**Background**

Decorators and sign painters are asked for photographs and murals on interior walls, which take days by hand. They need a wall mural printer: an inkjet machine that stands in front of a wall and prints straight on it. It will be sold through dealers, who train the users and exchange worn parts on site.

**Goals**

- Print a picture at least 2.5 m wide and 1.7 m high in one set-up, starting no more than 350 mm above the floor.
- Print 720 dots per inch in four water-based colours, with at least 30 ml of each on board. A full picture takes an hour at most.
- Cope with plaster that waves by up to 25 mm, rising no more than 20 mm in a metre, and with walls that lean by up to 10 mm per metre.
- Roll from wall to wall within a room.
- Come apart for a van, with no piece longer than 2.5 m, and go together again with hand tools, without measuring the machine into line.

**Constraints**

- Total mass: 80 kg at most.
- Rooms are 2.6 m high. The machine may take up no more than 1 m of floor in front of the wall.
- Supply: 230 V, rated at 200 W.
- The stop button must cut power to the drives even with one fault in its circuit. Nothing may drop when the power fails.
- It works indoors, among plaster dust.
- Volume: 200 a year.
- The maker is a small builder of light machines. This volume doesn't justify moulds, and a few fitters do all the assembly.

## Design

**What a dot asks of a 2 m machine**

At 720 dots per inch the dots lie 25.4 / 720 = 0.035 mm apart. Neighbouring strips must meet to about that, up to 2 m above the floor. The wall waves slowly, so the distance to it needs active control, but to tenths of a millimetre only. The other load cases are the weight of the moving parts, a power cut with the print unit at the top, and someone leaning on the machine.

**Scan upright, step sideways**

A cart driving on the floor would be the lightest layout. But on a 500 mm wheelbase, a 1 mm bump shifts a nozzle 2.2 m up by 4.4 mm, over a hundred dots. A beam across the picture, raised in steps, needs two masts over 2 m tall and two lifts that stay level under load. I choose a tower that steps along a fixed track while a small print unit scans up and down its mast. Only about 3.2 kg (estimate) moves fast.

The printhead has four rows of 180 nozzles, each an inch long, so four interlaced passes give 720 dots per inch. A picture of 2.5 by 1.7 m takes 2,500 / 25.4 x 4 = 394 scans. At 500 mm/s, with a second for each turn and step, that is 394 x 4.4 s, or 29 minutes.

**A track that finds its own line**

The track is 3 m long and splits in the middle. Two rails, 710 mm apart, stand on three braced stands of 60 x 30 slot profile. With stands at the ends only, the span would double and the sag grow eightfold. With the middle stand, half the tower's estimated 29 kg bends a rail by about 0.5 mm at mid-span (estimate). The sag changes by less than 0.03 mm from one 25 mm strip to the next.

Each rail hangs on a 6 mm pin in every upright, which sets the spacing. Two dowels align each splice. On a level floor, nobody has to measure.

On its castors alone, the machine would tip toward the wall at 71 x 9.81 x 0.182 m = 127 N m, only 63 N at a height of 2 m. Each foot therefore has a leg of 8 mm aluminium on its side, pulled out and locked with two screws whenever the machine is clear of the wall. Its toe hangs 8 mm above the floor, 0.41 m from the centre of gravity. The machine leans 2° before the toes touch, which costs about 0.02 m. That leaves 71 x 9.81 x 0.39 m = 272 N m, or 136 N at 2 m, nearly as much as on the operator's side. The middle foot needs a leg too: the splice plates sit on the operator's side, so the upper splice could open toward the wall.

The rail is our own extrusion in 6063. A die suits 1.2 km a year, and one section provides slots, a ledge for the rack and seats for two hardened 6 mm rods. The rods are laid in and the lips rolled over them. Four grooved rollers per carriage run on them; the lower ones sit on eccentric studs that take out play. Covers and felt wipers keep plaster dust out of the rollers.

**Travel: two racks, two motors**

A belt would have to be restrung whenever the track comes apart. A rack simply parts at the splice, where each half is pinned to keep the pitch. One motor on the lower rail would leave the upper carriage's drag to twist the tower, so each rail has its own.

Each motor gives 1.2 N m at speed; on a pitch radius of 15.9 mm that is 75 N, or 150 N together. Accelerating 29 kg at 0.5 m/s² takes 15 N, plus friction. Split pinions, sprung to 0.8 N m, stay free of play up to 50 N each. The price of two motors is that a difference between them grows (2,202 - 180) / 710 = 2.8 times at the top nozzle position. Each motor therefore has its own home sensor, and homing squares the tower.

**Lift: a belt and a brake**

A 16 mm screw 2.1 m long starts to whirl at about 360 rpm, yet with a 10 mm lead it would need 3,000. An endless toothed belt, 15 mm wide, does the job at 300 rpm. The motor gives 1.75 N m, or 110 N. The load is 31 N of weight and 32 N to accelerate at 10 m/s². The spring brake holds 2 N m / 15.9 mm = 126 N, four times the weight, when the power fails.

The belt is drawn to 180 N a strand, so 360 N pulls on the motor's shaft 17.5 mm in front of its flange. That is several times what such motors usually allow, so a milled housing carries the shaft's end on a 608 bearing and also closes off the belt's nip. A 15 mm profile rail with two blocks guides the unit.

The mast is a second extrusion of our own, 25 x 80 mm. Slots in its brackets let it lean 12 mm over 930 mm, or 12.9 mm per metre, to follow the wall.

**Keeping the nozzles off the plaster**

A wheel running on the wall would roll through wet ink between passes. Two laser sensors, above and below the head, measure the strip being printed instead. A short slide moves the head 15 mm each way.

Its motor makes 0.13 N m on a 2 mm lead; at 30 % efficiency that is 2π x 0.13 x 0.3 / 0.002 = 120 N, far more than a 1.2 kg head needs. The screw holds by itself, so this axis has no brake. At 15 mm/s against a 500 mm/s scan it follows slopes of 30 mm per metre.

A printed guard stands 0.5 mm beyond the nozzles and meets a bump first. The printhead swings on a pin against a cam until its rows are square to the scan.

**How the pieces are made**

- Stand profiles, column, rails and mast are extruded and sawn, and their holes are made in jigs.
- Motor and mast brackets are sawn from aluminium angle.
- Carriage plates, pulley housing and head plate are milled from 6061, because they locate rollers, bearing and printhead. The legs are milled from the carriages' 8 mm plate.
- Foot angles, covers, hood and control box are laser-cut and folded steel. Their bends need room, so lids get 0.4 mm a side for bending and powder coat.
- Pinion guards, nozzle guard and tank holder have shapes that would need moulds, so they are printed in PA12.
- Motors, guides, belt, racks with pinions, rollers, castors, drivers, supplies, sensors, printhead and ink parts are bought.

**Power, cables and the stop**

The control box rides on the tower, so only the mains cord and a USB cable trail. One cable joins box and print unit, in a hanging drag chain of 63 mm bend radius. That is nearly eight times the cable's 8 mm. The chain is anchored near mid-stroke, so 1.2 m of it serves 1.9 m of lift.

Two force-guided relays in series feed the motors, each dropped by its own contact of the stop button. Start works only once both have dropped. The brake closes on the same button.

**Putting it together, and apart**

The stands come first, then the left rails and the right ones on their dowels. Mast, guide, belt and print unit are built on a bench and screwed to the column, followed by the control box. The tower rolls onto the track from one end. Then the eccentrics are set, the bottom covers and end stops fitted, and the travel motors lowered into mesh. For the van, the order is reversed. The hood's lid has open slots and comes off with tubes and ribbon in place.

**Check against the brief**

- Picture size: met for 2.5 by 1.7 m from 350 mm up. 2,770 mm between the buffers and about 1,900 mm between the lift's switches. Run-up and the spread of the nozzle rows leave some 1,850 mm of that, starting about 320 mm above the floor.
- 720 dots per inch: to be tested. A full motor step moves the tower 100 / 400 = 0.25 mm, or seven dots, so the strips rely on microsteps. The mast also stands free for 1 m above its upper bracket with its thin side along the wall, and the rails' slope changes as the tower moves, which tilts it slightly. One motor's usual error of 5 % of a step makes 0.25 x 0.05 x 2.8 = 0.035 mm at the top, a whole dot. So the travel motors need fine encoders, and swing and tilt must be worked out before release.
- One hour: 29 minutes by calculation. To be tested, as the head must fire 14,000 times a second. Its maker must confirm that rate; at half the speed the picture takes 394 x 7.8 s, or 51 minutes.
- Ink: met, 40 ml of each colour against 30.
- Waves and lean: met, with 30 mm of stroke, 30 mm per metre of slope and 12.9 mm per metre of lean, if the track stands parallel to the wall to 5 mm and the floor is level to 2.9 mm per metre.
- Rolling: to be tested. Six braked castors carry the machine, and with its legs out it stands a push of 136 N at a height of 2 m. Whether that holds against someone leaning on the tower has to be tried. If not, legs and feet must reach further.
- Longest piece: met. The tower is 2.23 m long, under the 2.5 m.
- Assembly without measuring: met for the track by pins and dowels, on a level floor. Rollers and pinions are set by feel, which is to be tested.
- Mass: met at an estimated 71 kg of 80, to be weighed.
- Room height: met. The ink tubes reach 2.35 m of 2.6.
- Floor: met, about 0.82 m of 1 m.
- 200 W: to be tested. The supplies can deliver 235 W and draw their losses on top, so short peaks may exceed the rating. The loads have to be added up, and the drivers' currents capped to suit.
- Stop with one fault: to be tested. The two relays and two contacts are meant for it. Each single fault, such as a short in the button's lead, is first to be traced through the circuit.
- Power cut: met for holding. The brake holds four times the weight. How far the unit drops before it closes isn't shown, and follows from the brake's closing time.
- Dust: to be tested. Rods and guides have wipers, but the racks lie open and the fan draws unfiltered air through the control box. Both need a remedy: brushes at the pinions and a filter on the lower lid.
- Worn parts on site: to be tried by a dealer. A new belt means pulling the housing's bearing off the shaft.

These weak spots stay open, and the buyer has yet to be asked about them:

- The legs help only if the users pull them out, and a far castor turned to a leg's side bars its way until the machine is rolled straight. They reach 138 mm past the nozzles, so they are pushed in for the last 150 mm to the wall. A push there can knock the tower against the wall, but the wall stops it after about 6°, when the centre of gravity has moved some 80 of the 182 mm (estimate). The legs should get springs that keep them out until the wall pushes them in.
- The gap slide can't dodge nails or switch plates, which must come off first.
- The track runs 360 mm past the last nozzle position on the right, and a cable loop reaches about 90 mm further, so a right-hand corner stays bare.
- A far castor left pointing at the wall puts its pedal 22 mm beyond the nozzles. Pushing the machine toward the wall turns it away.
- There are no levelling feet, so uneven floors need shims and a level until such feet are designed in.
- Capping and priming the head are done by hand.

design.py (build123d, millimetres) builds the pieces and their assembly, and ends with product, the parts list, where each made piece names the folder of its shop programs. Its other words: bodies: what moves as one, the first standing still; joins: how the copies of a body hold; joints: a tree, each at 0 in the pose drawn; loose: taken away before the rest moves; stops: copies that meet at the end of a range; couples: gears, screws, belts and cables; cables: drawn only; order: each copy with the way it comes from, and how far; show: about six seconds of the product at work; set: formed after fitting; yearly: how many are made in a year; spec: the ratings, loads, sizes and flows of such a product; drives: what moves each axis; tools: tool points with their payload; tolerances: datums, sizes and fits that matter, by piece. Part 1 of 4:

FILE: design.py
"""Vertical wall mural printer. A tower steps along two rails, and a print unit scans up and down its mast.

x runs along the wall, y toward it, z up; the origin lies on the floor under the middle of the track.
"""

import functools
from collections import Counter, defaultdict
from contextlib import contextmanager
from math import acos, cos, degrees, pi, radians, sin, tan

from build123d import *


RIGHT, WALL, UP = Vector(1, 0, 0), Vector(0, 1, 0), Vector(0, 0, 1)
STANDING = (Align.CENTER, Align.CENTER, Align.MIN)
HANGING = (Align.CENTER, Align.CENTER, Align.MAX)


def grid(dx, dy):
    """Four points at the corners of a dx by dy rectangle."""
    return [(x, y) for x in (-dx / 2, dx / 2) for y in (-dy / 2, dy / 2)]


# ---------------------------------------------------------------- sizes

# Metric screws: pitch, clearance hole (ISO 273), countersunk head (ISO 10642)
PITCH = {3: 0.5, 4: 0.7, 5: 0.8, 6: 1, 8: 1.25}
CLEAR = {3: 3.4, 4: 4.5, 5: 5.5, 6: 6.6}
SINK = {3: 6.72, 4: 8.96}
CLINCH_D, EARTH_STUD_D = 4.2, 4  # holes for a self-clinching nut M3 and stud M4
FOLD_PLAY, LID_PLAY = 0.25, 0.4  # room on each side for bending and powder coat: the hood on its milled plate, and a lid on a folded piece
EDGE_BREAK = 0.2  # on the cut edges of sheet pieces that are too large or too limp to tumble

# Slot profile 3060, slot 8
PROFILE_W, PROFILE_T, PROFILE_R = 60, 30, 2
SLOT_PITCH = 30
SLOT_MOUTH, SLOT_LIP, SLOT_W, SLOT_WALL, SLOT_FLOOR, SLOT_DEPTH = 8.2, 2.2, 16.5, 5.25, 9, 9
CORE_D, CORE_THREAD = 5, 15  # tapped M6 where a screw goes in
CAP_T = 4

# Stands
TRACK = 3000
RAIL_FRONT, RAIL_BACK = -12, 24
UPRIGHT_FRONT = RAIL_FRONT - PROFILE_T
STAND_X = (-(TRACK - PROFILE_W) / 2, 0, (TRACK - PROFILE_W) / 2)
CASTOR_H, CASTOR_TRAIL, WHEEL_D, HUB_D, WHEEL_W, CASTOR_PLATE_T = 80, 24, 56, 40, 20, 3
CASTOR_HOLES = grid(SLOT_PITCH, 54)
CASTOR_INSETS = (50, 36)
FOOT_FRONT, FOOT_L = -442, 720
FOOT_TOP = CASTOR_H + PROFILE_T
UPRIGHT_L = 806
BRACE_LEAN = 30
BRACE_RUN = UPRIGHT_FRONT - FOOT_FRONT
BRACE_L = (BRACE_RUN - PROFILE_T / 2 / cos(radians(BRACE_LEAN))) / sin(radians(BRACE_LEAN))  # on its centre line
BRACE_TOP = FOOT_TOP + BRACE_RUN / tan(radians(BRACE_LEAN))
PLATE_T, PLATE_W, PLATE_R, PLATE_GAP = 3, 56, 2, 0.03  # the gap lets a plate's bend pass a sharp corner
BRACE_SETBACK = PLATE_T * tan(radians(BRACE_LEAN / 2))
BRACE_LEGS, BRACE_SCREWS = (32, 58), (PROFILE_T / 2 + BRACE_SETBACK, 44)
ANGLE_LEGS, ANGLE_SCREWS, GUSSET_TIP = (80, 35), (60, 22), 13
LEG_T, LEG_Y, LEG_SCREWS = 8, -35, (-160, 0)  # drawn pushed in, clear of the castors' sweep; it slides out by 305, until its nut meets the foot's end cap
LEG_OUTLINE = [(-175, -15), (140, -15), (140, -87), (180, -87), (180, 15), (-175, 15)]  # from its front screw; the toe ends 8 above the floor
BRACKET_LEG, BRACKET_T = 30, 3
SPLICE_L, SPLICE_R, SPLICE_SCREW_X, SPLICE_BLOCK_W = 160, 12, 55, 48

# Rails, with a hardened rod rolled into each edge and a rack on the wall side
RAIL_Z = (180, 890)
RAIL_L, RAIL_H = TRACK / 2, 54
RAIL_CORE_Y, DOWEL_D, DOWEL_L = 16.5, 6, 30
DOWEL_TIGHT, DOWEL_FREE = DOWEL_D - 0.02, DOWEL_D + 0.03  # the dowels stay in the left rail when the track is taken apart
REST_PIN_L, REST_PIN_PROUD = 24, 4  # each rail hangs by its lower slot on a pin in every upright, which sets the rails' spacing
REST_PINS = [(-SLOT_PITCH / 2, z + (SLOT_MOUTH - SLOT_PITCH - DOWEL_D) / 2) for z in RAIL_Z]
ROD_D, ROD_Y, ROD_Z, ROD_L, ROD_CHAMFER = 6, 14, 25.5, RAIL_L - 0.5, 0.4  # flush at the splice
SEAT_W, SEAT_LIP = ROD_D + 0.2, (1, 0.5)  # the rod's open seat and its lips, as extruded
LEDGE_W, LEDGE_T = 9, 7
RACK_W, RACK_Z, RACK_SCREW_Y = 12, 10, 4.2
TOOTH_PITCH, PINION_TEETH, BACKLASH = 5, 20, 0.1  # CP5, 100 mm a turn
RACK_L = RAIL_L - TOOTH_PITCH  # pinned at the splice, and free to grow at its other end
RACK_SCREW_X = [RACK_L / 2 + 350 * k for k in range(-2, 3)]
RACK_PIN_X, RACK_PIN_D, RACK_PIN_SEAT, RACK_PIN_L = 20, 4, 3.98, 18
MODULE = TOOTH_PITCH / pi
PINION_R = MODULE * PINION_TEETH / 2
PINION_FACE, PINION_L, PINION_HUB, PINION_SCREW_Z = 11, 22, 22, 16.5
PINION_SPLIT = 0.095  # its springs turn each half so far against a flank of the rack
END_STOP_T, END_STOP_BACK = 5, 52  # ends with its buffer, so that the tank holder passes however the mast is set
BUFFER_D, BUFFER_L, BUFFER_STUD = 15, 15, 6

# Carriages
CARRIAGE_X, CARRIAGE_L, CARRIAGE_H, CARRIAGE_T = 365, 200, 124, 8
CARRIAGE_Y = 48  # its wall-side face
ROLLER_BORE, ROLLER_D, ROLLER_W, ROLLER_REACH = 8, 24, 11, 14  # LFR50/8-6 on a 6 mm rod
STUD_X, STUD_HEX, STUD_BORE, STUD_THROW = 86, 14, 5.2, 0.5
STUD_L = CARRIAGE_Y - CARRIAGE_T - ROD_Y - ROLLER_W / 2
STUD_SEAT = ROLLER_W - 0.3
COVER_T, COVER_FRONT, COVER_DROP = 1, 2, 34
COVER_W = CARRIAGE_Y - COVER_FRONT
COVER_HOLES = [(x, (CARRIAGE_T - COVER_W) / 2) for x in (-89, 0, 89)]
WIPER_X, WIPER_Z, WIPER_SIZE = 67, 40, (12, 18.5, 16)
NEMA23_W, NEMA23_PILOT, NEMA23_FLANGE, SHAFT_D, SHAFT_L, SHAFT_FLAT = 56.4, 38.1, 5, 8, 25, 3.5
NEMA23_HOLES = grid(47.14, 47.14)
TRAVEL_MOTOR_X, TRAVEL_MOTOR_L, END_BELL = 408, 76, 11
TRAVEL_MOTOR_Y = RAIL_BACK + RACK_W - MODULE + PINION_R
MOTOR_PLATE_W, MOTOR_PLATE_T, MOTOR_PLATE_Z = 62, 5, 33
MOTOR_SEAT_D = 39  # 0.45 round the pilot: the motor is set to the rack's mesh before it is tightened
MOTOR_PLATE_HOLES = [(x, CARRIAGE_Y - CARRIAGE_T / 2 - TRAVEL_MOTOR_Y) for x in (-25, 25)]
MOTOR_NOTCH, PINION_NOTCH, PINION_NOTCH_Z, CUTTER_R = 70, 39, 7, 3.5
CUP_R, CUP_WALL, CUP_Z, CUP_TAB = 19.5, 2, 6.5, (30, 15, 3)  # the pinion's guard
CUP_HOLES = [(-10, -9.5), (10, -9.5)]
SENSOR_SIZE, SENSOR_GRIP, SENSOR_FACE = (30, 18, 10), 5, 7  # it senses steel within 5 mm of its top
SENSOR_HOLES = [(-7, -5.5), (-7, 5.5)]
HOME_GAP, HOME_LIP = 2.5, 40  # the sensor runs under the lip 12 mm before the buffer is met
HOME_STOP_L = CARRIAGE_Y + SENSOR_SIZE[2] + HOME_GAP + END_STOP_T

# Column and mast
COLUMN_X, COLUMN_Z, COLUMN_L = 300, 126, 1260
COLUMN_BACK = CARRIAGE_Y + PROFILE_T
COLUMN_HOLES = grid(SLOT_PITCH, 24)
MAST_LEFT, MAST_Y, MAST_Z = 228, 160, 192
MAST_W, MAST_D, MAST_L, MAST_WALL = 25, 80, 2106, 2.5
MAST_X, MAST_RIGHT, MAST_TOP = MAST_LEFT + MAST_W / 2, MAST_LEFT + MAST_W, MAST_Z + MAST_L
MAST_SLOT, MAST_PAD, MAST_CORE = 20, 7, 33
MAST_CORES = [(0, -MAST_CORE), (0, MAST_CORE)]
MAST_BRACKET_Z, MAST_BRACKET_LEGS, MAST_BRACKET_T, MAST_BRACKET_L, MAST_BRACKET_ROWS = (310, 1240), (80, 120), 8, 70, 40
MAST_PLUMB = 6  # each way, in the brackets' slots: the mast is set parallel to the wall, by up to 25 over the scan

# Lift: endless HTD 5M belt of 886 teeth, drawn to 180 N a strand; HGR15 guide with two HGH15CA blocks
BELT_X, BELT_Y, BELT_W, BELT_T = 216.5, MAST_Y - MAST_SLOT, 15, 1.7
BELT_PITCH, PULLEY_TEETH, PULLEY_D, PULLEY_FLANGE, PULLEY_W, PULLEY_RIM = 5, 20, 30.7, 35, 20, 1.75
BELT_CORD = BELT_PITCH * PULLEY_TEETH / pi / 2 - PULLEY_D / 2  # the pitch line above the pulley's teeth
LIFT_MOTOR_Z, LIFT_MOTOR_L, LIFT_SHAFT_L, BELT_SPAN = 150, 136, 35, 2165
LIFT_BRACKET_T, LIFT_BRACKET_H, LIFT_BRACKET_L = 6, 75, 90
LIFT_BRACKET_Y = MAST_Y + MAST_D / 2 - LIFT_BRACKET_L
GUARD_T, GUARD_W, GUARD_H, GUARD_FOOT, GUARD_Z = 1.5, 31, 147, 62, 122  # it ends 25 under the tank holder's lowest place, a finger's room
GUARD_HOLES = [(-10, 0), (10, 0)]
GUARD_LIP, GUARD_LIP_Z = 11, 72
HOUSING_SIZE, HOUSING_POCKET, HOUSING_DEPTH, HOUSING_SEAT, HOUSING_MOUTH = (58, 46, 30), 39, 22, 21.99, 19
HOUSING_HOLES = [(-24, 0), (24, 0)]
BELT_SLOT_X, BELT_SLOT_W = 15.5, 6
TOP_BLOCK_H, AXLE_D, AXLE_SLACK, AXLE_DRAW = 38, 10, 8, 4  # the belt's teeth pass over a flange at 6.6 of slack
BEARING_D, BEARING_BORE, BEARING_W = 22, 8, 7  # 608
JOURNAL_D, JOURNAL_L = 7.97, BEARING_W + 0.5  # the end of the lift motor's shaft, 8 e7: the 608 slides on by hand
AXLE_COLLAR = MAST_LEFT - BELT_X - BEARING_W
AXLE_SHANK, AXLE_THREAD, AXLE_TAP = 22, 15, 10
GUIDE_Y, GUIDE_Z, GUIDE_L, GUIDE_W, GUIDE_H = MAST_Y + MAST_SLOT, 194, 2100, 15, 15
GUIDE_HOLES = [(30 + 60 * k, 0) for k in range(35)]
GUIDE_GRIP = 9.7
GUIDE_SLOT = (6.2, 1.8, 11, 4.2, 5.4, 7)  # slot 6 under the guide: mouth, lip, width, wall, floor, depth; its nuts slide to the guide's holes
GUIDE_SLOT_WALL, GUIDE_RIDGE = 2, (1, 2)  # the guide is pushed against the ridge as it is tightened
BLOCK_L, BLOCK_W, BLOCK_H, BLOCK_THREAD, BLOCK_Z = 61.4, 34, 28, 5, (240, 350)
BLOCK_HOLES = grid(26, 26)
LIFT_RANGE = (-10, 1910)
LIFT_STOP_W, LIFT_STOP_L, LIFT_STOP_GRIP, LIFT_BUFFER_H = 16, 36, 9.5, 8.5
LIFT_STOP_HOLES = [(-30, 0), (-20, 0)]
LIFT_T, LIFT_Y, LIFT_Z = 6, 110, 190
LIFT_RIGHT = MAST_LEFT - BLOCK_H
LIFT_LEFT = LIFT_RIGHT - LIFT_T
LIFT_OUTLINE = [(0, 18), (66, 18), (66, 0), (175, 0), (175, 150), (115, 210), (0, 210)]  # its notch leaves a finger's room over the pulley housing
CLAMP_Z, CLAMP_L, CLAMP_H, CLAMP_D, CLAMP_HEEL, CLAMP_PLATE_T = 280, 50, 26, 24, 8.5, 3
CLAMP_HOLES = [(-19, 5), (19, 5)]
CLAMP_FOOT_HOLES = [(-7, 0), (7, 0)]
GROOVE_W, GROOVE_DEPTH, GROOVES = 3, 2.2, 6  # take the belt's teeth

# Drag chain of the lift: it hangs in a loop between the lift plate and an anchor on the control box
CHAIN_Y, CHAIN_R, CHAIN_W, CHAIN_H, CHAIN_AXIS, TRUNK_D = 252, 63, 26, 16, 9, 8
CHAIN_LIFT_Z, CHAIN_BOX_Z, CHAIN_LOOP_Z = 240, 1158, 200
CHAIN_END_L, CHAIN_END_T, CHAIN_END_HOLES = 30, 3, [(15, -6), (15, 6)]
ANCHOR_X = LIFT_RIGHT + 2 * (CHAIN_AXIS + CHAIN_R)
ANCHOR_T, ANCHOR_LEG, ANCHOR_HOLES = 3, 34, [(-24, -8), (-24, 8)]

# Gap slide: MGN12H guide, NEMA 17 motor with a Tr8x2 screw
GAP_STROKE, GAP_LEAD = 15, 2  # each way
GAP_GUIDE_Y, GAP_GUIDE_Z, GAP_GUIDE_L, GAP_GUIDE_W, GAP_GUIDE_H, GAP_GUIDE_GRIP = 226, 274, 100, 12, 8, 3.5
GAP_GUIDE_HOLES = [(-37.5 + 25 * k, 0) for k in range(4)]
GAP_BLOCK_L, GAP_BLOCK_W, GAP_BLOCK_H, GAP_BLOCK_THREAD = 45.4, 27, 13, 3.5
GAP_BLOCK_HOLES = grid(20, 20)
PIN_D, PIN_SEAT, PIN_L, PIN_OFFSET = 5, 4.98, 16, 10
BUSH_D, BUSH_BORE = 14, 11
NEMA17_W, NEMA17_L, NEMA17_PILOT, NEMA17_THREAD, LEAD_SCREW_D, LEAD_SCREW_L = 42, 40, 22, 4.5, 8, 100
NEMA17_HOLES = grid(31, 31)
GAP_MOTOR_Y, GAP_MOTOR_Z, GAP_MOTOR_H = 154, 316, 25
GAP_BRACKET_LEGS, GAP_BRACKET_T, GAP_BRACKET_L = (30, 50), 5, 44
GAP_BRACKET_HOLES = [(20, -14), (20, 14)]
NUT_FLANGE_D, NUT_FLANGE_T, NUT_D, NUT_L = 22, 3.5, 10.2, 15
NUT_SEAT = 10.6  # the nut finds the screw's axis before it is tightened
NUT_HOLES = [(-8, 0), (8, 0)]
ARM_Y, ARM_Z, ARM_W, ARM_H, ARM_T, ARM_L = 200, 258, 100, 25, 5, 74
ARM_X = LIFT_LEFT - GAP_BLOCK_H

# Head
HEAD_X, HEAD_Z = 120, 292
HEAD_PLATE_W, HEAD_PLATE_H, HEAD_PLATE_T = 102, 110, 8
HEAD_PLATE_R = 2  # its corners lie in the hood's bends
HEAD_PLATE_LEFT, HEAD_PLATE_Y = ARM_X - HEAD_PLATE_W, ARM_Y + ARM_W
HEAD_PLATE_HOLES = [(0, -25), (0, 0), (0, 25)]
NOSE_W, NOSE_H, NOSE_L, PRINTHEAD_FLANGE, PRINTHEAD_L, SPIKE_D = 40, 48, 12, 4, 26, 3
PRINTHEAD_W, PRINTHEAD_H, PRINTHEAD_HOLES = 56, 84, [(-21, 36), (21, 36), (0, -36)]
NOSE_PLAY = 1  # the printhead swings on a pin, against a cam, until its rows are square to the scan
PIVOT, PIVOT_D, PIVOT_SEAT, PIVOT_L = [(0, 36)], 3, 2.98, 12
CAM_D, CAM_HEX, CAM_L, CAM_SEAT, CAM_BORE, CAM_THROW = 7.6, 8, 10, 4.5, 3.2, 0.4
CAM_SCREW = [(-(PRINTHEAD_W + CAM_D) / 2, -30)]
SKID_BASE, SKID_LAND, SKID_EDGE, SKID_ROOM, SKID_PROUD = (82, HEAD_PLATE_H), (58, 76), 0.8, 3, 0.5  # the nozzle guard
SKID_T = NOSE_L - HEAD_PLATE_T + SKID_PROUD
SKID_HOLES, SKID_SINK = grid(22, 66), 0.3
SPIKES = [(-15 + 10 * k, -6) for k in range(4)]
DAMPER_L, DAMPER_INLET = 40, 18
NOZZLE_Y = HEAD_PLATE_Y + NOSE_L
HOOD_T, HOOD_W, HOOD_Y, HOOD_D = 1.5, 77, 203, 105
HOOD_X, HOOD_H = HEAD_PLATE_LEFT - FOLD_PLAY - HOOD_T, HEAD_PLATE_H + 2 * (FOLD_PLAY + HOOD_T)
HOOD_SLOT, HOOD_SLOT_END, RIBBON_WINDOW, HOOD_LID_LIP = 10, 22, -32, 16
WALL_SENSOR_X, WALL_SENSOR_Y, WALL_SENSOR_D, WALL_SENSOR_L, WALL_SENSOR_NOSE, WALL_SENSOR_H = 130, 248, 18, 66, 20, 24
SENSOR_BRACKET_T, SENSOR_BRACKET_W, SENSOR_BRACKET_FOOT = 3, 32, 24
SENSOR_BRACKET_HOLES = [(-10, 16), (10, 16)]
HOLDER_X, HOLDER_Z, HOLDER_W, HOLDER_D, HOLDER_H, HOLDER_WALL, HOLDER_BACK = 186, 304, 72, 48, 58, 2, 5
HOLDER_SCREW_Z, HOLDER_ACCESS = (316, 370), 7.5
TANK_PITCH, TANK_W, TANK_D, TANK_H, TANK_CAP_H, TANK_PLAY = 17.4, 15.2, 40.4, 92, 10, 0.6
INKS = {"Black": "#202020", "Cyan": "#2a7fc1", "Magenta": "#a8306e", "Yellow": "#d8b820"}
STANDOFF_L, BOARD_T = 8, 1.6
HEAD_BOARD_SIZE, HEAD_BOARD_HOLES = (114, 62), [(53, 27), (53, -8), (-15, 27), (-15, -27), (-53, 27), (-53, -27)]
HEAD_PLUGS = {"gap motor": (42, 25), "upper limit": (27, 25), "lower limit": (15, 25), "gap home": (-1, 25), "tower": (-11, -1), "ribbon": (31, -25),
              "lower wall": (-3, -25), "upper wall": (8, -25)}
OUTPUT_PADS = {"NPN": (-53.5, 10), "PNP": (-53.5, -10)}  # the amplifier's two TO-220F lie on the lift plate, which is their heat sink
OUTPUT_REACH, OUTPUT_TAB, OUTPUT_LEADS, LEAD_HOLE = 17.5, 2.7, [(0, -2.54), (0, 0), (0, 2.54)], 1.2

# Control box
BOX_T, LID_T, LID_LIP, LID_SCREW = 1.5, 1, 16, 9
BOX_X, BOX_Y, BOX_Z = 258, COLUMN_BACK, 355
BOX_D, BOX_H, BOX_STEP, BOX_W, BOX_TOP_W = 155, 840, 600, 88, 117
BOX_FLOOR = BOX_X + BOX_T
LOWER_LID_X, UPPER_LID_X = BOX_X + BOX_W + 2 * LID_T, BOX_X + BOX_TOP_W + 2 * LID_T
LOWER_LID_H, UPPER_LID_H = BOX_STEP - 3 * LID_T, BOX_H - BOX_STEP + 2 * LID_PLAY
BOX_SCREW_Z = (395, 935)
BOX_HOLES = [(0, -SLOT_PITCH / 2), (0, SLOT_PITCH / 2)]
KEYHOLE_D, KEYHOLE_DROP, ACCESS_D = 11.5, 9, 11  # the box is hung on its screws, which are tightened through holes in its back
PANEL_X, PANEL_HOLE, JOG_HOLE = 352, 16.2, 12.2
START_Z, JOG_Z, STOP_Z, INLET_Z, USB_Z = 1172, (1143, 1107), 1063, 1022, 982
INLET_SIZE, INLET_L = (27, 47), 34  # IEC C14 snap-in module with its boot
FAN_W, FAN_T, FAN_HOLES = 60, 15, grid(50, 50)
SUPPLY_SIZE, HEAD_SUPPLY_SIZE, DRIVER_SIZE, EAR_T = (194, 55, 26), (130, 50, 28), (118, 75, 34), 3
MAIN_BOARD_SIZE, MAIN_BOARD_HOLES = (150, 120), grid(140, 110)
MAIN_PLUGS = {"24 V": (-58, 48), "lift power": (-58, 34), "lower power": (-58, 20), "upper power": (-58, 6), "lift steps": (-58, -10), "lower steps": (-58, -19),
              "upper steps": (-58, -28), "42 V": (-58, -46), "brake": (-32, -12), "lower home": (-30, -38), "upper home": (-12, -38), "head": (40, -50), "fan": (62, -30),
              "stop": (16, 52), "start": (58, 52), "jog up": (44, 52), "jog down": (30, 52), "USB": (75, 8)}
PLUG_REACH, PLUG_DROP = 19, 30
SLEEVE_D = 13  # the spiral wrap on the upper travel motor's cable
TOOTHED_WASHER_T, LUG_T, LUG_L, LUG_H = 0.6, 0.8, 18, 2.5


# ---------------------------------------------------------------- layout
# A seat is where a piece sits on another: its z points away from the piece that carries it.


def facing(point, normal, along=None):
    return Plane(origin=point, z_dir=normal, x_dir=along).location


def spread(seats, pattern, height=0):
    """The places of a hole pattern on one seat or several."""
    return [seat * Pos(x, y, height) for seat in (seats if isinstance(seats, list) else [seats]) for x, y in pattern]


def ear_holes(size):
    """The two fixing holes of a supply or driver."""
    return [(way * (size[0] / 2 - 4), way * (size[1] / 2 - 8)) for way in (-1, 1)]


CENTRE = [(0, 0)]
SLOT_PAIR = [(0, -SLOT_PITCH / 2), (0, SLOT_PITCH / 2)]

# On a carriage, at the height of its rail
CARRIAGE = facing((CARRIAGE_X, CARRIAGE_Y, 0), -WALL, RIGHT)
STUDS = {way: [facing((CARRIAGE_X + x, CARRIAGE_Y - CARRIAGE_T, way * (ROD_Z + ROLLER_REACH)), -WALL, RIGHT) for x in (-STUD_X, STUD_X)] for way in (1, -1)}
COVERS = {way: facing((CARRIAGE_X, CARRIAGE_Y - COVER_W / 2, way * (CARRIAGE_H / 2 + COVER_T)), -way * UP, way * RIGHT) for way in (1, -1)}
COVER_SCREWS = [place * Rot(X=180) for place in spread(list(COVERS.values()), COVER_HOLES, COVER_T)]
WIPERS = {way: [facing((CARRIAGE_X + x, COVER_FRONT + COVER_T, way * WIPER_Z), WALL, -way * RIGHT) for x in (-WIPER_X, WIPER_X)] for way in (1, -1)}
PINION_GUARD = facing((TRAVEL_MOTOR_X, CARRIAGE_Y, CUP_Z), WALL, -RIGHT)
MOTOR_PLATE = Pos(TRAVEL_MOTOR_X, TRAVEL_MOTOR_Y, MOTOR_PLATE_Z)
COLUMN_SEAT = facing((COLUMN_X, CARRIAGE_Y, -8), -WALL, RIGHT)
HOME_SENSOR = facing((CARRIAGE_X + (CARRIAGE_L - SENSOR_SIZE[0]) / 2, CARRIAGE_Y, -12), WALL, RIGHT)

# On the mast
MAST = Pos(MAST_X, MAST_Y, MAST_Z)
MAST_BRACKET = Pos(MAST_RIGHT, COLUMN_BACK, 0)
BRACKET_ON_COLUMN = spread(facing((COLUMN_X, COLUMN_BACK, 0), WALL, UP), grid(MAST_BRACKET_ROWS, SLOT_PITCH))
BRACKET_ON_MAST = spread(facing((MAST_RIGHT, MAST_Y, 0), RIGHT, UP), grid(MAST_BRACKET_ROWS, 2 * MAST_SLOT))
GUIDE = facing((MAST_LEFT, GUIDE_Y, GUIDE_Z), -RIGHT, UP)
LIFT_STOPS = [facing((MAST_LEFT, BELT_Y, CLAMP_Z + end + way * (CLAMP_L / 2 + BUFFER_L)), -RIGHT, -way * UP) for end, way in zip(LIFT_RANGE, (-1, 1))]
LIFT_BRACKET = facing((MAST_LEFT, LIFT_BRACKET_Y + LIFT_BRACKET_L, MAST_Z), -UP, RIGHT)
MAST_FOOT = facing((MAST_X, MAST_Y, MAST_Z), -UP, RIGHT)
LIFT_MOTOR = facing((MAST_LEFT + LIFT_BRACKET_T, BELT_Y, LIFT_MOTOR_Z), RIGHT, WALL)
GUARD = facing((MAST_LEFT + LIFT_BRACKET_T - GUARD_W, LIFT_BRACKET_Y - GUARD_T, GUARD_Z), WALL, UP)
GUARD_SEAT = facing((MAST_LEFT + LIFT_BRACKET_T / 2, LIFT_BRACKET_Y, LIFT_MOTOR_Z), -WALL, UP)
HOUSING = facing((MAST_LEFT, BELT_Y, LIFT_MOTOR_Z), -RIGHT, -WALL)
TOP_BLOCK = Pos(MAST_X, MAST_Y, MAST_TOP)
AXLE = facing((MAST_LEFT, BELT_Y, LIFT_MOTOR_Z + BELT_SPAN), -RIGHT, UP)

# On the lift
LIFT = facing((LIFT_LEFT, LIFT_Y, LIFT_Z), RIGHT, WALL)
BLOCKS = [facing((MAST_LEFT, GUIDE_Y, z), -RIGHT, UP) for z in BLOCK_Z]
CLAMP = facing((LIFT_RIGHT, BELT_Y - PULLEY_D / 2, CLAMP_Z), -WALL, -UP)
CLAMP_FOOT = facing((LIFT_RIGHT, BELT_Y - 2, CLAMP_Z), -RIGHT, UP)
LIMIT_SENSORS = [facing((LIFT_RIGHT, BELT_Y, CLAMP_Z + way * 44), RIGHT, way * UP) for way in (-1, 1)]
LIMIT_WAY = facing((LIFT_RIGHT, 160, CLAMP_Z), RIGHT, UP)  # for the sensors' leads
GAP_GUIDE = facing((LIFT_LEFT, GAP_GUIDE_Y, GAP_GUIDE_Z), -RIGHT, WALL)
GAP_PINS = spread(GAP_GUIDE, [(way * (GAP_BLOCK_L / 2 + GAP_STROKE + PIN_D / 2), -PIN_OFFSET) for way in (-1, 1)], -LIFT_T)
GAP_BRACKET = facing((LIFT_LEFT, GAP_MOTOR_Y, GAP_MOTOR_Z), -RIGHT, WALL)
GAP_MOTOR = facing((LIFT_LEFT - GAP_MOTOR_H, GAP_MOTOR_Y, GAP_MOTOR_Z), WALL, UP)
GAP_SENSOR = facing((LIFT_LEFT, 195, 310), -RIGHT, -UP)
HEAD_BOARD = facing((LIFT_LEFT, 168, 223), -RIGHT, -WALL)
OUTPUTS = {kind: HEAD_BOARD * Pos(x - OUTPUT_REACH, y) for kind, (x, y) in OUTPUT_PADS.items()}
LIFT_SOCKET = facing((LIFT_RIGHT, CHAIN_Y, 350), RIGHT, -UP)
MOVING_END = facing((LIFT_RIGHT, CHAIN_Y, CHAIN_LIFT_Z), RIGHT, UP)
HOLDER = Pos(HOLDER_X, LIFT_Y, HOLDER_Z)
HOLDER_SCREWS = [facing((LIFT_LEFT + LIFT_T / 2, LIFT_Y, z), -WALL) for z in HOLDER_SCREW_Z]
TANK_SEATS = [((k - 1.5) * TANK_PITCH, (HOLDER_WALL - HOLDER_BACK - HOLDER_D) / 2) for k in range(len(INKS))]

# On the head
ARM = facing((ARM_X, ARM_Y + ARM_W / 2, ARM_Z), UP, WALL)
GAP_TARGET = facing((ARM_X, ARM_Y + 9, GAP_SENSOR.position.Z - SENSOR_FACE), RIGHT)  # a steel screw head: the sensor wouldn't see the aluminium arm
LEAD_NUT = GAP_MOTOR * Pos(0, 0, ARM_Y - GAP_MOTOR_Y) * Rot(X=180)
HEAD_PLATE = facing((ARM_X - HEAD_PLATE_W / 2, HEAD_PLATE_Y + HEAD_PLATE_T, HEAD_Z), -WALL, RIGHT)
ARM_FRONT = facing((ARM_X - 15, HEAD_PLATE_Y, ARM_Z + ARM_L / 2), WALL, RIGHT)
PRINTHEAD = facing((HEAD_X, HEAD_PLATE_Y, HEAD_Z), -WALL, RIGHT)
SKID = facing((HEAD_X, HEAD_PLATE_Y + HEAD_PLATE_T, HEAD_Z), WALL, RIGHT)
NOZZLES = facing((HEAD_X, NOZZLE_Y, HEAD_Z), WALL, RIGHT)
HOOD = facing((HOOD_X, HOOD_Y + HOOD_D, HEAD_Z), RIGHT, WALL)
HOOD_LID = facing((HOOD_X + HOOD_W / 2, HOOD_Y, HEAD_Z), WALL, -RIGHT)
HOOD_LID_SCREWS = [facing((x, HOOD_Y + 11, HEAD_Z + way * HOOD_H / 2), way * UP) for x in (89, 146) for way in (-1, 1)]
HOOD_SCREWS = [facing((HEAD_X + x, HEAD_PLATE_Y + 3.5, HEAD_Z + way * HEAD_PLATE_H / 2), way * UP) for x in (-12, 12) for way in (-1, 1)]
SENSOR_BRACKETS = [facing((WALL_SENSOR_X, WALL_SENSOR_Y, HEAD_Z + way * HOOD_H / 2), way * UP, way * RIGHT) for way in (1, -1)]

# In the control box
BOX = facing((BOX_X, BOX_Y + BOX_D / 2, BOX_Z + BOX_H / 2), RIGHT, WALL)
BOX_SCREWS = spread([facing((COLUMN_X, BOX_Y, z), WALL, UP) for z in BOX_SCREW_Z], BOX_HOLES)
SUPPLY = facing((BOX_FLOOR, 116, 525), RIGHT, UP)
HEAD_SUPPLY = facing((BOX_FLOOR, 190, 555), RIGHT, UP)
DRIVERS = [facing((BOX_FLOOR, BOX_Y + BOX_D / 2, z), RIGHT, WALL) for z in (680, 775, 870)]
MAIN_BOARD = facing((BOX_FLOOR, BOX_Y + BOX_D / 2, 1050), RIGHT, UP)
EARTH_STUD = facing((BOX_X, 215, 450), RIGHT, -UP)
BOND_STUD = facing((BOX_X, 218, 955), RIGHT, -UP)
BOX_SOCKET = facing((275, BOX_Y + BOX_D, 1178), WALL, UP)
ANCHOR = facing((ANCHOR_X + ANCHOR_T, BOX_Y + BOX_D, CHAIN_BOX_Z + CHAIN_END_L / 2), WALL, RIGHT)
FIXED_END = facing((ANCHOR_X, CHAIN_Y, CHAIN_BOX_Z), -RIGHT, UP)
BOX_ACCESS = [place * Pos(0, 0, BOX_D) for place in BOX_SCREWS]
INLET = facing((PANEL_X, BOX_Y, INLET_Z), -WALL, RIGHT)  # the cord leaves toward the operator, over the upper rail and clear of the feet
FAN = facing((UPPER_LID_X, 165, 1130), RIGHT, WALL)
PANEL = {z: facing((PANEL_X, BOX_Y, z), -WALL, RIGHT) for z in (START_Z, *JOG_Z, STOP_Z, USB_Z)}
FLOOR_GLANDS = [facing((x, 125, BOX_Z), -UP, RIGHT) for x in (284, 322)]
LOWER_LID = facing((LOWER_LID_X, BOX_Y + BOX_D / 2, BOX_Z + LOWER_LID_H / 2), -RIGHT, -WALL)
UPPER_LID = facing((UPPER_LID_X, BOX_Y + BOX_D / 2, BOX_Z + BOX_H - UPPER_LID_H / 2), -RIGHT, -WALL)
LOWER_LID_STUD = facing((LOWER_LID_X, 205, 880), -RIGHT, UP)
UPPER_LID_STUD = facing((UPPER_LID_X, 205, 1010), -RIGHT, -UP)
LID_GLAND = facing((361, 125, BOX_Z + BOX_H - UPPER_LID_H - LID_T), -UP, WALL)
LOWER_LID_SCREWS = [facing((LOWER_LID_X - LID_SCREW, BOX_Y + BOX_D * (way + 1) / 2, z), way * WALL) for way in (-1, 1) for z in (420, 620, 800)]
UPPER_LID_SCREWS = [
    *(facing((UPPER_LID_X - LID_SCREW, BOX_Y + BOX_D, z), WALL) for z in (985, 1150)),
    *(facing((UPPER_LID_X - LID_SCREW, y, BOX_Z + BOX_H), UP) for y in (100, 211)),
]
BOX_NUTS = [
    *spread(SUPPLY, ear_holes(SUPPLY_SIZE)), *spread(HEAD_SUPPLY, ear_holes(HEAD_SUPPLY_SIZE)), *spread(DRIVERS, ear_holes(DRIVER_SIZE)),
    *spread(MAIN_BOARD, MAIN_BOARD_HOLES), *spread(ANCHOR, ANCHOR_HOLES), *LOWER_LID_SCREWS, *UPPER_LID_SCREWS,
]


# ---------------------------------------------------------------- features


def at(piece, places):
    """Places of the layout, as seen from a piece's own origin."""
    return Locations(*(piece.inverse() * place for place in (places if isinstance(places, list) else [places])))


def blind_hole(d, depth):
    """A drilled hole that ends in the drill's point."""
    point = d / 2 / tan(radians(59))
    add(Solid.revolve(Face(Wire.make_polygon([(0, 0, 0), (d / 2, 0, 0), (d / 2, 0, -depth), (0, 0, -depth - point)])), 360, Axis.Z), mode=Mode.SUBTRACT)


def blind_thread(size, depth):
    """A tapped hole, drilled three pitches deeper."""
    Cylinder(size / 2, depth, align=HANGING, mode=Mode.SUBTRACT)
    blind_hole(size - PITCH[size], depth + 3 * PITCH[size])


def sunk_hole(size, depth):
    CounterSinkHole(CLEAR[size] / 2, SINK[size] / 2, depth, counter_sink_angle=90)


def t_slot(mouth=SLOT_MOUTH, lip=SLOT_LIP, width=SLOT_W, wall=SLOT_WALL, floor=SLOT_FLOOR, depth=SLOT_DEPTH):
    """A slot with its mouth at the origin, going in toward -y."""
    half = [(mouth / 2, 0), (mouth / 2, -lip), (width / 2, -lip), (width / 2, -wall), (floor / 2, -depth)]
    return outline(half + [(-x, y) for x, y in reversed(half)])


def outline(points):
    with BuildSketch(mode=Mode.PRIVATE) as sketch:
        with BuildLine():
            Polyline(*points, close=True)
        make_face()
    return sketch.sketch


def turned(points):
    """The half section of a round piece, from (radius, z) points."""
    return Plane.XZ * outline(points)


def bend_section(t, r, angle, leg):
    """A bend of inner radius r and the flat leg after it. The outer face starts at the origin, runs along x and folds toward y."""
    way, side = Vector(cos(radians(angle)), sin(radians(angle))), Vector(sin(radians(angle)), -cos(radians(angle)))
    centre = Vector(0, r + t)
    outer, inner = centre + side * (r + t), centre + side * r
    with BuildSketch(mode=Mode.PRIVATE) as sketch:
        with BuildLine():
            RadiusArc((0, 0), outer, -(r + t))
            Polyline(outer, *([outer + way * leg, inner + way * leg] if leg else []), inner)
            RadiusArc(inner, (0, t), r)
            Line((0, t), (0, 0))
        make_face()
    return sketch.sketch


def flange(out, edge, span, height, t):
    """Folds a flange up from a web whose outer face is z = 0: edge is its outer face along out, span its ends along z x out."""
    along = UP.cross(out)
    plane = Plane(origin=out * (edge - 2 * t) + along * span[0], x_dir=out, z_dir=-along)
    extrude(plane * bend_section(t, t, 90, height - 2 * t), amount=span[1] - span[0], dir=along)


def break_cut_edges(sheet, t):
    """Breaks the rim and the slots of a folded sheet on both sides, but for the reliefs at the roots of its bends and the round holes, which are covered."""
    skin = sheet.faces().filter_by(lambda face: 2 * face.area > t * sum(edge.length for edge in face.edges()))
    roots = {corner for bend in skin.filter_by(GeomType.CYLINDER) for corner in bend.vertices() if corner.Z < 1.01 * t}
    uses = Counter(edge for face in skin for edge in face.edges() if not edge.is_closed)
    chamfer([edge for edge, count in uses.items() if count == 1 and roots.isdisjoint(edge.vertices())], EDGE_BREAK)


# ---------------------------------------------------------------- frame


@functools.cache
def profile_section():
    with BuildSketch() as section:
        RectangleRounded(PROFILE_W, PROFILE_T, PROFILE_R)
        with Locations(*(Pos(x, y) * Rot(Z=0 if y > 0 else 180) for x, y in grid(SLOT_PITCH, PROFILE_T)), Pos(PROFILE_W / 2, 0) * Rot(Z=-90), Pos(-PROFILE_W / 2, 0) * Rot(Z=90)):
            add(t_slot(), mode=Mode.SUBTRACT)
        with GridLocations(SLOT_PITCH, 0, 2, 1):
            Circle(CORE_D / 2, mode=Mode.SUBTRACT)
        with GridLocations(PROFILE_W - 7, PROFILE_T - 7, 2, 2):
            Circle(1.6, mode=Mode.SUBTRACT)
        half = [(4.75, -12.8), (4.75, -9), (10, -3.75), (10, 3.75), (4.75, 9), (4.75, 12.8)]  # the middle hollow
        add(outline(half + [(-x, -y) for x, y in half]), mode=Mode.SUBTRACT)
    return section.sketch


def make_foot():
    with BuildPart() as foot:
        extrude(profile_section(), amount=FOOT_L)
        with GridLocations(SLOT_PITCH, 0, 2, 1):
            Hole(3, CORE_THREAD)
    return foot.part


def make_upright():
    with BuildPart() as upright:
        extrude(profile_section(), amount=UPRIGHT_L)
        with Locations(*(facing((x, 0, z - FOOT_TOP), WALL) for x, z in REST_PINS)):
            Hole(DOWEL_TIGHT / 2)
    return upright.part


def make_brace():
    with BuildPart() as brace:
        extrude(Pos(0, 0, -PROFILE_T) * Rot(Z=90) * profile_section(), amount=BRACE_L + 3 * PROFILE_T)
        split(bisect_by=Plane.XY.rotated((0, -BRACE_LEAN, 0)), keep=Keep.TOP)
        split(bisect_by=Plane(origin=(0, 0, BRACE_L), z_dir=(cos(radians(BRACE_LEAN)), 0, sin(radians(BRACE_LEAN)))), keep=Keep.BOTTOM)
    return brace.part


def plate_seats(place, angle, screw_at):
    """The screws of a bent plate. Its outer faces meet at the origin; the first leg runs along -x, the second rises by angle."""
    return spread(place * Pos(-screw_at[0], 0, 0), SLOT_PAIR), spread(place * Rot(Y=-angle) * Pos(screw_at[1], 0, 0), SLOT_PAIR)


def make_brace_plate():
    setback = (PLATE_R + PLATE_T) * tan(radians(BRACE_LEAN / 2))
    with BuildPart() as plate:
        with Locations((-setback, 0, 0)):
            Box(BRACE_LEGS[0] - setback, PLATE_W, PLATE_T, align=(Align.MAX, Align.CENTER, Align.MIN))
        extrude(Plane.XZ * Pos(-setback, 0) * bend_section(PLATE_T, PLATE_R, BRACE_LEAN, BRACE_LEGS[1] - setback), amount=PLATE_W / 2, both=True)
        ends = plate.edges().filter_by(lambda e: e.geom_type == GeomType.LINE and abs(e.length - PLATE_T) < 0.01 and Vector(e.center().X, 0, e.center().Z).length > 20)
        fillet(ends, 4)
        for pair in plate_seats(Pos(), BRACE_LEAN, BRACE_SCREWS):
            with Locations(*pair):
                Hole(CLEAR[6] / 2, 2 * PLATE_T)
    return plate.part


def make_foot_angle():  # with a gusset folded up at each side
    t, w, (long, high) = PLATE_T, PLATE_W / 2, ANGLE_LEGS
    with BuildPart() as angle:
        with Locations((-2 * t, 0, 0)):
            Box(long - 2 * t, PLATE_W - 4 * t, t, align=(Align.MAX, Align.CENTER, Align.MIN))
        flange(WALL, w, (2.5 * t, long), high, t)
        flange(-WALL, w, (-long, -2.5 * t), high, t)
        extrude(Plane.XZ * outline([(-long, GUSSET_TIP), (-4 * t, high), (-long, high)]), amount=w, both=True, mode=Mode.SUBTRACT)
        flange(RIGHT, 0, (2.5 * t - w, w - 2.5 * t), 2 * t, t)
        with Locations((0, 0, 2 * t)):
            Box(t, PLATE_W - 2 * t - 1, high - 2 * t, align=(Align.MAX, Align.CENTER, Align.MIN))
        for pair in plate_seats(Pos(), 90, ANGLE_SCREWS):
            with Locations(*pair):
                Hole(CLEAR[6] / 2, 2 * t)
    return angle.part


def make_leg():  # keeps the machine from tipping toward the wall while it is rolled
    with BuildPart() as leg:
        with BuildSketch() as sketch:
            add(outline(LEG_OUTLINE))
            fillet(sketch.vertices(), 4)
            with Locations(*((x, 0) for x in LEG_SCREWS)):
                Circle(CLEAR[6] / 2, mode=Mode.SUBTRACT)
        extrude(amount=LEG_T / 2, both=True)
    return leg.part


def angle_section(w, h, t):
    return outline([(0, 0), (w, 0), (w, t), (t, t), (t, h), (0, h)])


RAIL_BRACKET_HOLES = spread(facing((BRACKET_LEG / 2, 0, 0), WALL, RIGHT), SLOT_PAIR), spread(facing((0, BRACKET_LEG / 2, 0), RIGHT, WALL), SLOT_PAIR)


def make_rail_bracket():
    with BuildPart() as bracket:
        extrude(angle_section(BRACKET_LEG, BRACKET_LEG, BRACKET_T), amount=PLATE_W / 2, both=True)
        with Locations(*RAIL_BRACKET_HOLES[0], *RAIL_BRACKET_HOLES[1]):
            Hole(CLEAR[6] / 2, 2 * BRACKET_T)
    return bracket.part


def make_splice_plate():
    with BuildPart() as plate:
        with BuildSketch():
            RectangleRounded(SPLICE_L, PLATE_W, SPLICE_R)
            with Locations(*grid(SLOT_PITCH, SLOT_PITCH), *grid(2 * SPLICE_SCREW_X, SLOT_PITCH)):
                Circle(CLEAR[6] / 2, mode=Mode.SUBTRACT)
        extrude(amount=PLATE_T)
    return plate.part


def make_splice_block():
    with BuildPart() as block:
        Box(SPLICE_BLOCK_W, 50, PROFILE_T, align=STANDING)
        with Locations(*SLOT_PAIR):
            Hole(CLEAR[6] / 2)
    return block.part


@functools.cache
def rail_section(rolled=True):
    """Across the rail: x toward the wall, y up. The rods' seats are extruded open, and their lips are rolled down on the rods."""
    with BuildSketch() as section:
        with Locations(((RAIL_FRONT + RAIL_BACK) / 2, 0)):
            RectangleRounded(RAIL_BACK - RAIL_FRONT, RAIL_H, 1.5)
        with Locations((RAIL_BACK, RACK_Z)):
            Rectangle(LEDGE_W, LEDGE_T, align=(Align.MIN, Align.MAX))
        with Locations(*(Pos(RAIL_FRONT, z) * Rot(Z=90) for _, z in SLOT_PAIR)):
            add(t_slot(), mode=Mode.SUBTRACT)
        for way in (-1, 1):
            if rolled:
                with Locations((ROD_Y, way * ROD_Z)):
                    Circle(ROD_D / 2, mode=Mode.SUBTRACT)
            else:
                with Locations((ROD_Y, way * RAIL_H / 2)):
                    Rectangle(SEAT_W + 2 * SEAT_LIP[0], 2 * SEAT_LIP[1])
                    SlotOverall(RAIL_H - 2 * ROD_Z + ROD_D, SEAT_W, rotation=90, mode=Mode.SUBTRACT)
        with Locations(*((RAIL_CORE_Y, z) for _, z in SLOT_PAIR)):
            Circle(CORE_D / 2, mode=Mode.SUBTRACT)
        half = [(-9.5, 4), (-5.5, 4), (-0.5, 9), (-0.5, 24.5), (8.5, 24.5), (8.5, 21), (11, 18.5), (11, 9), (21, 9)]  # the hollow
        add(outline(half + [(x, -y) for x, y in reversed(half)]), mode=Mode.SUBTRACT)
    return section.sketch


def rail(way, rolled=True):
    """A rail half that runs from the splice toward way: dowelled at the splice, tapped at the free end."""
    dowel_hole = DOWEL_TIGHT if way < 0 else DOWEL_FREE
    with BuildPart() as half:
        extrude(Plane.YZ * rail_section(rolled), amount=way * RAIL_L)
        with Locations(*(facing((0, RAIL_CORE_Y, z), -way * RIGHT) for _, z in SLOT_PAIR)):
            CounterSinkHole(dowel_hole / 2, 3.6, DOWEL_L / 2 + 2, counter_sink_angle=90)
        with Locations(*(facing((way * RAIL_L, RAIL_CORE_Y, z), RIGHT) for _, z in SLOT_PAIR)):
            Hole(3, CORE_THREAD)
        with Locations(*((way * x, RAIL_BACK + RACK_SCREW_Y, RACK_Z) for x in RACK_SCREW_X)):
            Hole(2, LEDGE_T)
        with Locations((way * RACK_PIN_X, RAIL_BACK + RACK_SCREW_Y, RACK_Z)):
            Hole(RACK_PIN_SEAT / 2, LEDGE_T)
    return half.part


def make_left_rail():
    return rail(-1)


def make_right_rail():
    return rail(1)


def make_running_rod():
    with BuildPart() as rod:
        Cylinder(ROD_D / 2, ROD_L, align=STANDING)
        chamfer(rod.edges().filter_by(GeomType.CIRCLE), ROD_CHAMFER)
    return rod.part


END_STOP_HOLES = [(RAIL_CORE_Y, z) for _, z in SLOT_PAIR]
END_BUFFER = (CARRIAGE_Y - CARRIAGE_T / 2, 0)


def make_end_stop():  # also keeps the rods in their seats
    with BuildPart() as stop:
        with BuildSketch():
            with Locations((RAIL_FRONT, 0)):
                RectangleRounded(END_STOP_BACK - RAIL_FRONT, RAIL_H, 3, align=(Align.MIN, Align.CENTER))
        extrude(amount=END_STOP_T)
        with Locations(*END_STOP_HOLES):
            Hole(CLEAR[6] / 2)
        with Locations(END_BUFFER):
            Hole(2)
    return stop.part


def make_home_stop():  # the end stop at the right, with a lip for the home sensor
    t = END_STOP_T
    with BuildPart() as stop:
        with Locations((RAIL_FRONT, 0, 0)):
            Box(HOME_STOP_L - RAIL_FRONT - 2 * t, RAIL_H, t, align=(Align.MIN, Align.CENTER, Align.MIN))
        flange(RIGHT, HOME_STOP_L, (-RAIL_H / 2, RAIL_H / 2), HOME_LIP, t)
        fillet(stop.edges().filter_by(Axis.Z).group_by(Axis.X)[0] + stop.edges().filter_by(Axis.X).group_by(Axis.Z)[-1], 3)
        with Locations(*END_STOP_HOLES):
            Hole(CLEAR[6] / 2)
        with Locations(END_BUFFER):
            Hole(2)
    return stop.part


# ---------------------------------------------------------------- tower


def make_column():
    with BuildPart() as column:
        extrude(profile_section(), amount=COLUMN_L)
    return column.part


def make_carriage_plate():
    notch = TRAVEL_MOTOR_X - CARRIAGE_X
    with BuildPart() as plate:
        with BuildSketch() as sketch:
            Rectangle(CARRIAGE_L, CARRIAGE_H)
            for width, floor in ((MOTOR_NOTCH, MOTOR_PLATE_Z), (PINION_NOTCH, PINION_NOTCH_Z)):
                with Locations((notch, floor)):
                    RectangleRounded(width, CARRIAGE_H, CUTTER_R, align=(Align.CENTER, Align.MIN), mode=Mode.SUBTRACT)
            chamfer(sketch.vertices().filter_by(lambda v: abs(v.X) == CARRIAGE_L / 2), 2)
        extrude(amount=CARRIAGE_T)
        with at(CARRIAGE, STUDS[1] + STUDS[-1]):
            Hole(2.5)
        with at(CARRIAGE, spread(COLUMN_SEAT, COLUMN_HOLES)):
            Hole(CLEAR[6] / 2)
        with at(CARRIAGE, spread(HOME_SENSOR, SENSOR_HOLES) + spread(PINION_GUARD, CUP_HOLES)):
            Hole(1.5)
        with at(CARRIAGE, COVER_SCREWS + spread(MOTOR_PLATE, MOTOR_PLATE_HOLES)):
            blind_thread(4, 8)
    return plate.part

def make_motor_plate():
    with BuildPart() as plate:
        with BuildSketch():
            RectangleRounded(MOTOR_PLATE_W, 58, 3)
        extrude(amount=MOTOR_PLATE_T)
        Hole(MOTOR_SEAT_D / 2)
        with Locations(*NEMA23_HOLES):
            Hole(2)
        with Locations(*spread(Pos(0, 0, MOTOR_PLATE_T), MOTOR_PLATE_HOLES)):
            sunk_hole(4, MOTOR_PLATE_T)
    return plate.part


def make_pinion_guard():  # a cup that closes the wall side and the underside, up to the motor plate
    axis, high = TRAVEL_MOTOR_Y - CARRIAGE_Y, MOTOR_PLATE_Z - CUP_Z - 0.5
    with BuildPart() as guard:
        for r, floor, mode in ((CUP_R + CUP_WALL, 0, Mode.ADD), (CUP_R, CUP_WALL, Mode.SUBTRACT)):
            with BuildSketch(Plane.XZ.offset(-floor)):
                SlotCenterToCenter(2 * axis, 2 * r, rotation=90)
            extrude(amount=floor - high, mode=mode)
        split(bisect_by=Plane.XY, keep=Keep.TOP)
        with BuildSketch():
            with Locations((0, CUP_WALL)):
                RectangleRounded(CUP_TAB[0], CUP_TAB[1] + CUP_WALL, 2, align=(Align.CENTER, Align.MAX))
        extrude(amount=CUP_TAB[2])
        with Locations(*CUP_HOLES):
            Hole(CLEAR[3] / 2)
    return guard.part


def roller_cover(notched, brushed):
    t = COVER_T
    with BuildPart() as cover:
        with BuildSketch():
            with Locations((0, -t)):
                Rectangle(CARRIAGE_L - 4 * t, COVER_W - 2 * t)
            with Locations(*COVER_HOLES):
                Circle(CLEAR[4] / 2, mode=Mode.SUBTRACT)
            if notched:
                with Locations((TRAVEL_MOTOR_X - CARRIAGE_X, CARRIAGE_Y - COVER_W / 2 - TRAVEL_MOTOR_Y)):
                    RectangleRounded(NEMA23_W + 3, NEMA23_W + 3, 3, mode=Mode.SUBTRACT)
        extrude(amount=t)
        flange(WALL, COVER_W / 2, (3 * t - CARRIAGE_L / 2, CARRIAGE_L / 2 - 3 * t), COVER_DROP, t)
        near, far = COVER_W / 2 - 3 * t, CARRIAGE_T + 0.5 - COVER_W / 2
        flange(RIGHT, CARRIAGE_L / 2, (far, near), COVER_DROP - 1, t)
        flange(-RIGHT, CARRIAGE_L / 2, (-near, -far), COVER_DROP - 1, t)
        with at(COVERS[1], WIPERS[1]):
            Hole(CLEAR[4] / 2, 2 * t)
        if brushed:
            break_cut_edges(cover, t)
    return cover.part


def make_top_cover(brushed=True):
    return roller_cover(True, brushed)


def make_bottom_cover(brushed=True):
    return roller_cover(False, brushed)


STUD_PROFILE = [(5.75, STUD_L - 2), (5.75, STUD_L), (ROLLER_BORE / 2, STUD_L), (ROLLER_BORE / 2, STUD_L + STUD_SEAT - 0.4), (ROLLER_BORE / 2 - 0.4, STUD_L + STUD_SEAT)]


def roller_stud(throw):
    with BuildPart() as stud:
        with BuildSketch():
            RegularPolygon(STUD_HEX / 2, 6, major_radius=False)
        extrude(amount=STUD_L - 2)
        revolve(turned([(0, STUD_L - 2), *STUD_PROFILE, (0, STUD_L + STUD_SEAT)]))
        with Locations((-throw, 0)):
            Hole(STUD_BORE / 2)
    return stud.part


def make_roller_stud():
    return roller_stud(0)


def make_eccentric_stud():  # turned with a spanner until its roller meets the rod, then clamped by its screw
    return roller_stud(STUD_THROW)


def make_mast_bracket():
    with BuildPart() as bracket:
        extrude(angle_section(*MAST_BRACKET_LEGS, MAST_BRACKET_T), amount=MAST_BRACKET_L / 2, both=True)
        with at(MAST_BRACKET, BRACKET_ON_COLUMN):
            Hole(CLEAR[6] / 2, 2 * MAST_BRACKET_T)
        with BuildSketch(*(Plane(MAST_BRACKET.inverse() * seat) for seat in BRACKET_ON_MAST)):
            SlotCenterToCenter(2 * MAST_PLUMB, CLEAR[6], rotation=90)
        extrude(amount=MAST_BRACKET_T, mode=Mode.SUBTRACT)
    return bracket.part


@functools.cache
def mast_section():
    left, pad, right = MAST_WALL - MAST_W / 2, MAST_PAD - MAST_W / 2, MAST_W / 2 - MAST_WALL
    back, side = GUIDE_SLOT[-1] + GUIDE_SLOT_WALL - MAST_W / 2, GUIDE_SLOT[2] / 2 + GUIDE_SLOT_WALL
    hollow = [(left, 1.25), (right, 1.25), (right, 9.5), (6.3, 9.5), (1.3, 14.5), (1.3, 27.5), (-3, 27.5), (pad, 30), (pad, 37.5), (left, 37.5)]
    ribs = {-1: [(left, 5), (pad, 5)], 1: [(left, side), (back - 4, side), (back, side - 4)]}  # under the lift stops' screws, and round the guide's slot
    with BuildSketch() as section:
        RectangleRounded(MAST_W, MAST_D, 1.5)
        for way, half in ribs.items():
            rib = [(x, MAST_SLOT + y) for x, y in half] + [(x, MAST_SLOT - y) for x, y in reversed(half)]
            add(outline([(x, way * y) for x, y in hollow + rib]), mode=Mode.SUBTRACT)
            with Locations(Pos(MAST_W / 2, way * MAST_SLOT) * Rot(Z=-90)):
                add(t_slot(), mode=Mode.SUBTRACT)
            with Locations((0, way * MAST_D / 2)):
                Rectangle(5, 3, mode=Mode.SUBTRACT)
        with Locations(Pos(-MAST_W / 2, MAST_SLOT) * Rot(Z=90)):
            add(t_slot(*GUIDE_SLOT), mode=Mode.SUBTRACT)
        with Locations((-MAST_W / 2, MAST_SLOT + GUIDE_W / 2)):
            Rectangle(*GUIDE_RIDGE, align=(Align.MAX, Align.MIN))
        with Locations(*MAST_CORES):
            Circle(CORE_D / 2, mode=Mode.SUBTRACT)
    return section.sketch


def make_mast():
    with BuildPart() as mast:
        extrude(mast_section(), amount=MAST_L)
        with Locations(*spread([Pos(0, 0, 0), Pos(0, 0, MAST_L)], MAST_CORES)):
            Hole(3, CORE_THREAD)
        with at(MAST, spread(LIFT_STOPS, LIFT_STOP_HOLES)):
            Hole(2, MAST_PAD + 1)
    return mast.part


def make_lift_motor_bracket():
    with BuildPart() as bracket:
        extrude(Plane.XZ * angle_section(MAST_W, LIFT_BRACKET_H, LIFT_BRACKET_T), amount=LIFT_BRACKET_L, dir=WALL)
        with at(LIFT_BRACKET, LIFT_MOTOR):
            Hole(NEMA23_PILOT / 2, LIFT_BRACKET_T)
        with at(LIFT_BRACKET, spread(LIFT_MOTOR, NEMA23_HOLES) + spread(HOUSING, HOUSING_HOLES)):
            Hole(2, LIFT_BRACKET_T)
        with at(LIFT_BRACKET, spread(MAST_FOOT, MAST_CORES)):
            Hole(CLEAR[6] / 2, LIFT_BRACKET_T)
        with at(LIFT_BRACKET, spread(GUARD_SEAT, GUARD_HOLES)):
            blind_thread(3, 6)
    return bracket.part


def make_pulley_guard():
    t = GUARD_T
    with BuildPart() as guard:
        with BuildSketch() as sketch:
            add(outline([(0, 0), (GUARD_H, 0), (GUARD_H, GUARD_W - 2 * t), (GUARD_FOOT, GUARD_W - 2 * t), (GUARD_FOOT - 10, GUARD_W + 2), (0, GUARD_W + 2)]))
            fillet(sketch.vertices().filter_by(lambda v: v.X == 0 or v.Y == 0), 3)
        extrude(amount=t)
        flange(WALL, GUARD_W, (-GUARD_H, -GUARD_LIP_Z), GUARD_LIP, t)  # bears on the mast under a knock
        with at(GUARD, spread(GUARD_SEAT, GUARD_HOLES)):
            Hole(CLEAR[3] / 2, 2 * t)
    return guard.part


def make_pulley_housing():  # shuts in the belt's nip, and carries the end of the motor's shaft on a 608
    with BuildPart() as housing:
        with BuildSketch():
            RectangleRounded(*HOUSING_SIZE[:2], 3)
        extrude(amount=HOUSING_SIZE[2])
        with BuildSketch():
            Circle(HOUSING_POCKET / 2)
            with Locations((-BELT_SLOT_X, 0), (BELT_SLOT_X, 0)):
                Rectangle(BELT_SLOT_W, HOUSING_SIZE[1], align=(Align.CENTER, Align.MIN))
        extrude(amount=HOUSING_DEPTH, mode=Mode.SUBTRACT)
        Hole(HOUSING_SEAT / 2, HOUSING_DEPTH + BEARING_W)
        Hole(HOUSING_MOUTH / 2)
        chamfer(housing.edges().filter_by(lambda e: e.geom_type == GeomType.CIRCLE and abs(2 * e.radius - HOUSING_SEAT) < 0.001).sort_by(Axis.Z)[0], 0.3)
        with Locations(*HOUSING_HOLES):
            Hole(CLEAR[4] / 2)
    return housing.part


def make_top_block():
    with BuildPart() as block:
        with BuildSketch():
            RectangleRounded(MAST_W, MAST_D, 1.5)
        extrude(amount=TOP_BLOCK_H)
        with BuildSketch(Plane(TOP_BLOCK.inverse() * AXLE)):
            with Locations(((AXLE_DRAW - AXLE_SLACK) / 2, 0)):
                SlotCenterToCenter(AXLE_DRAW + AXLE_SLACK, AXLE_D + 0.1)
        extrude(amount=-MAST_W, mode=Mode.SUBTRACT)
        with Locations(*MAST_CORES):
            Hole(CLEAR[6] / 2)
        with Locations((0, BELT_Y - MAST_Y, TOP_BLOCK_H)):
            Hole(CLEAR[4] / 2, TOP_BLOCK_H / 2)
    return block.part


AXLE_SEAT = AXLE_COLLAR + 2 * BEARING_W - 0.2
AXLE_END = -AXLE_SHANK - AXLE_THREAD
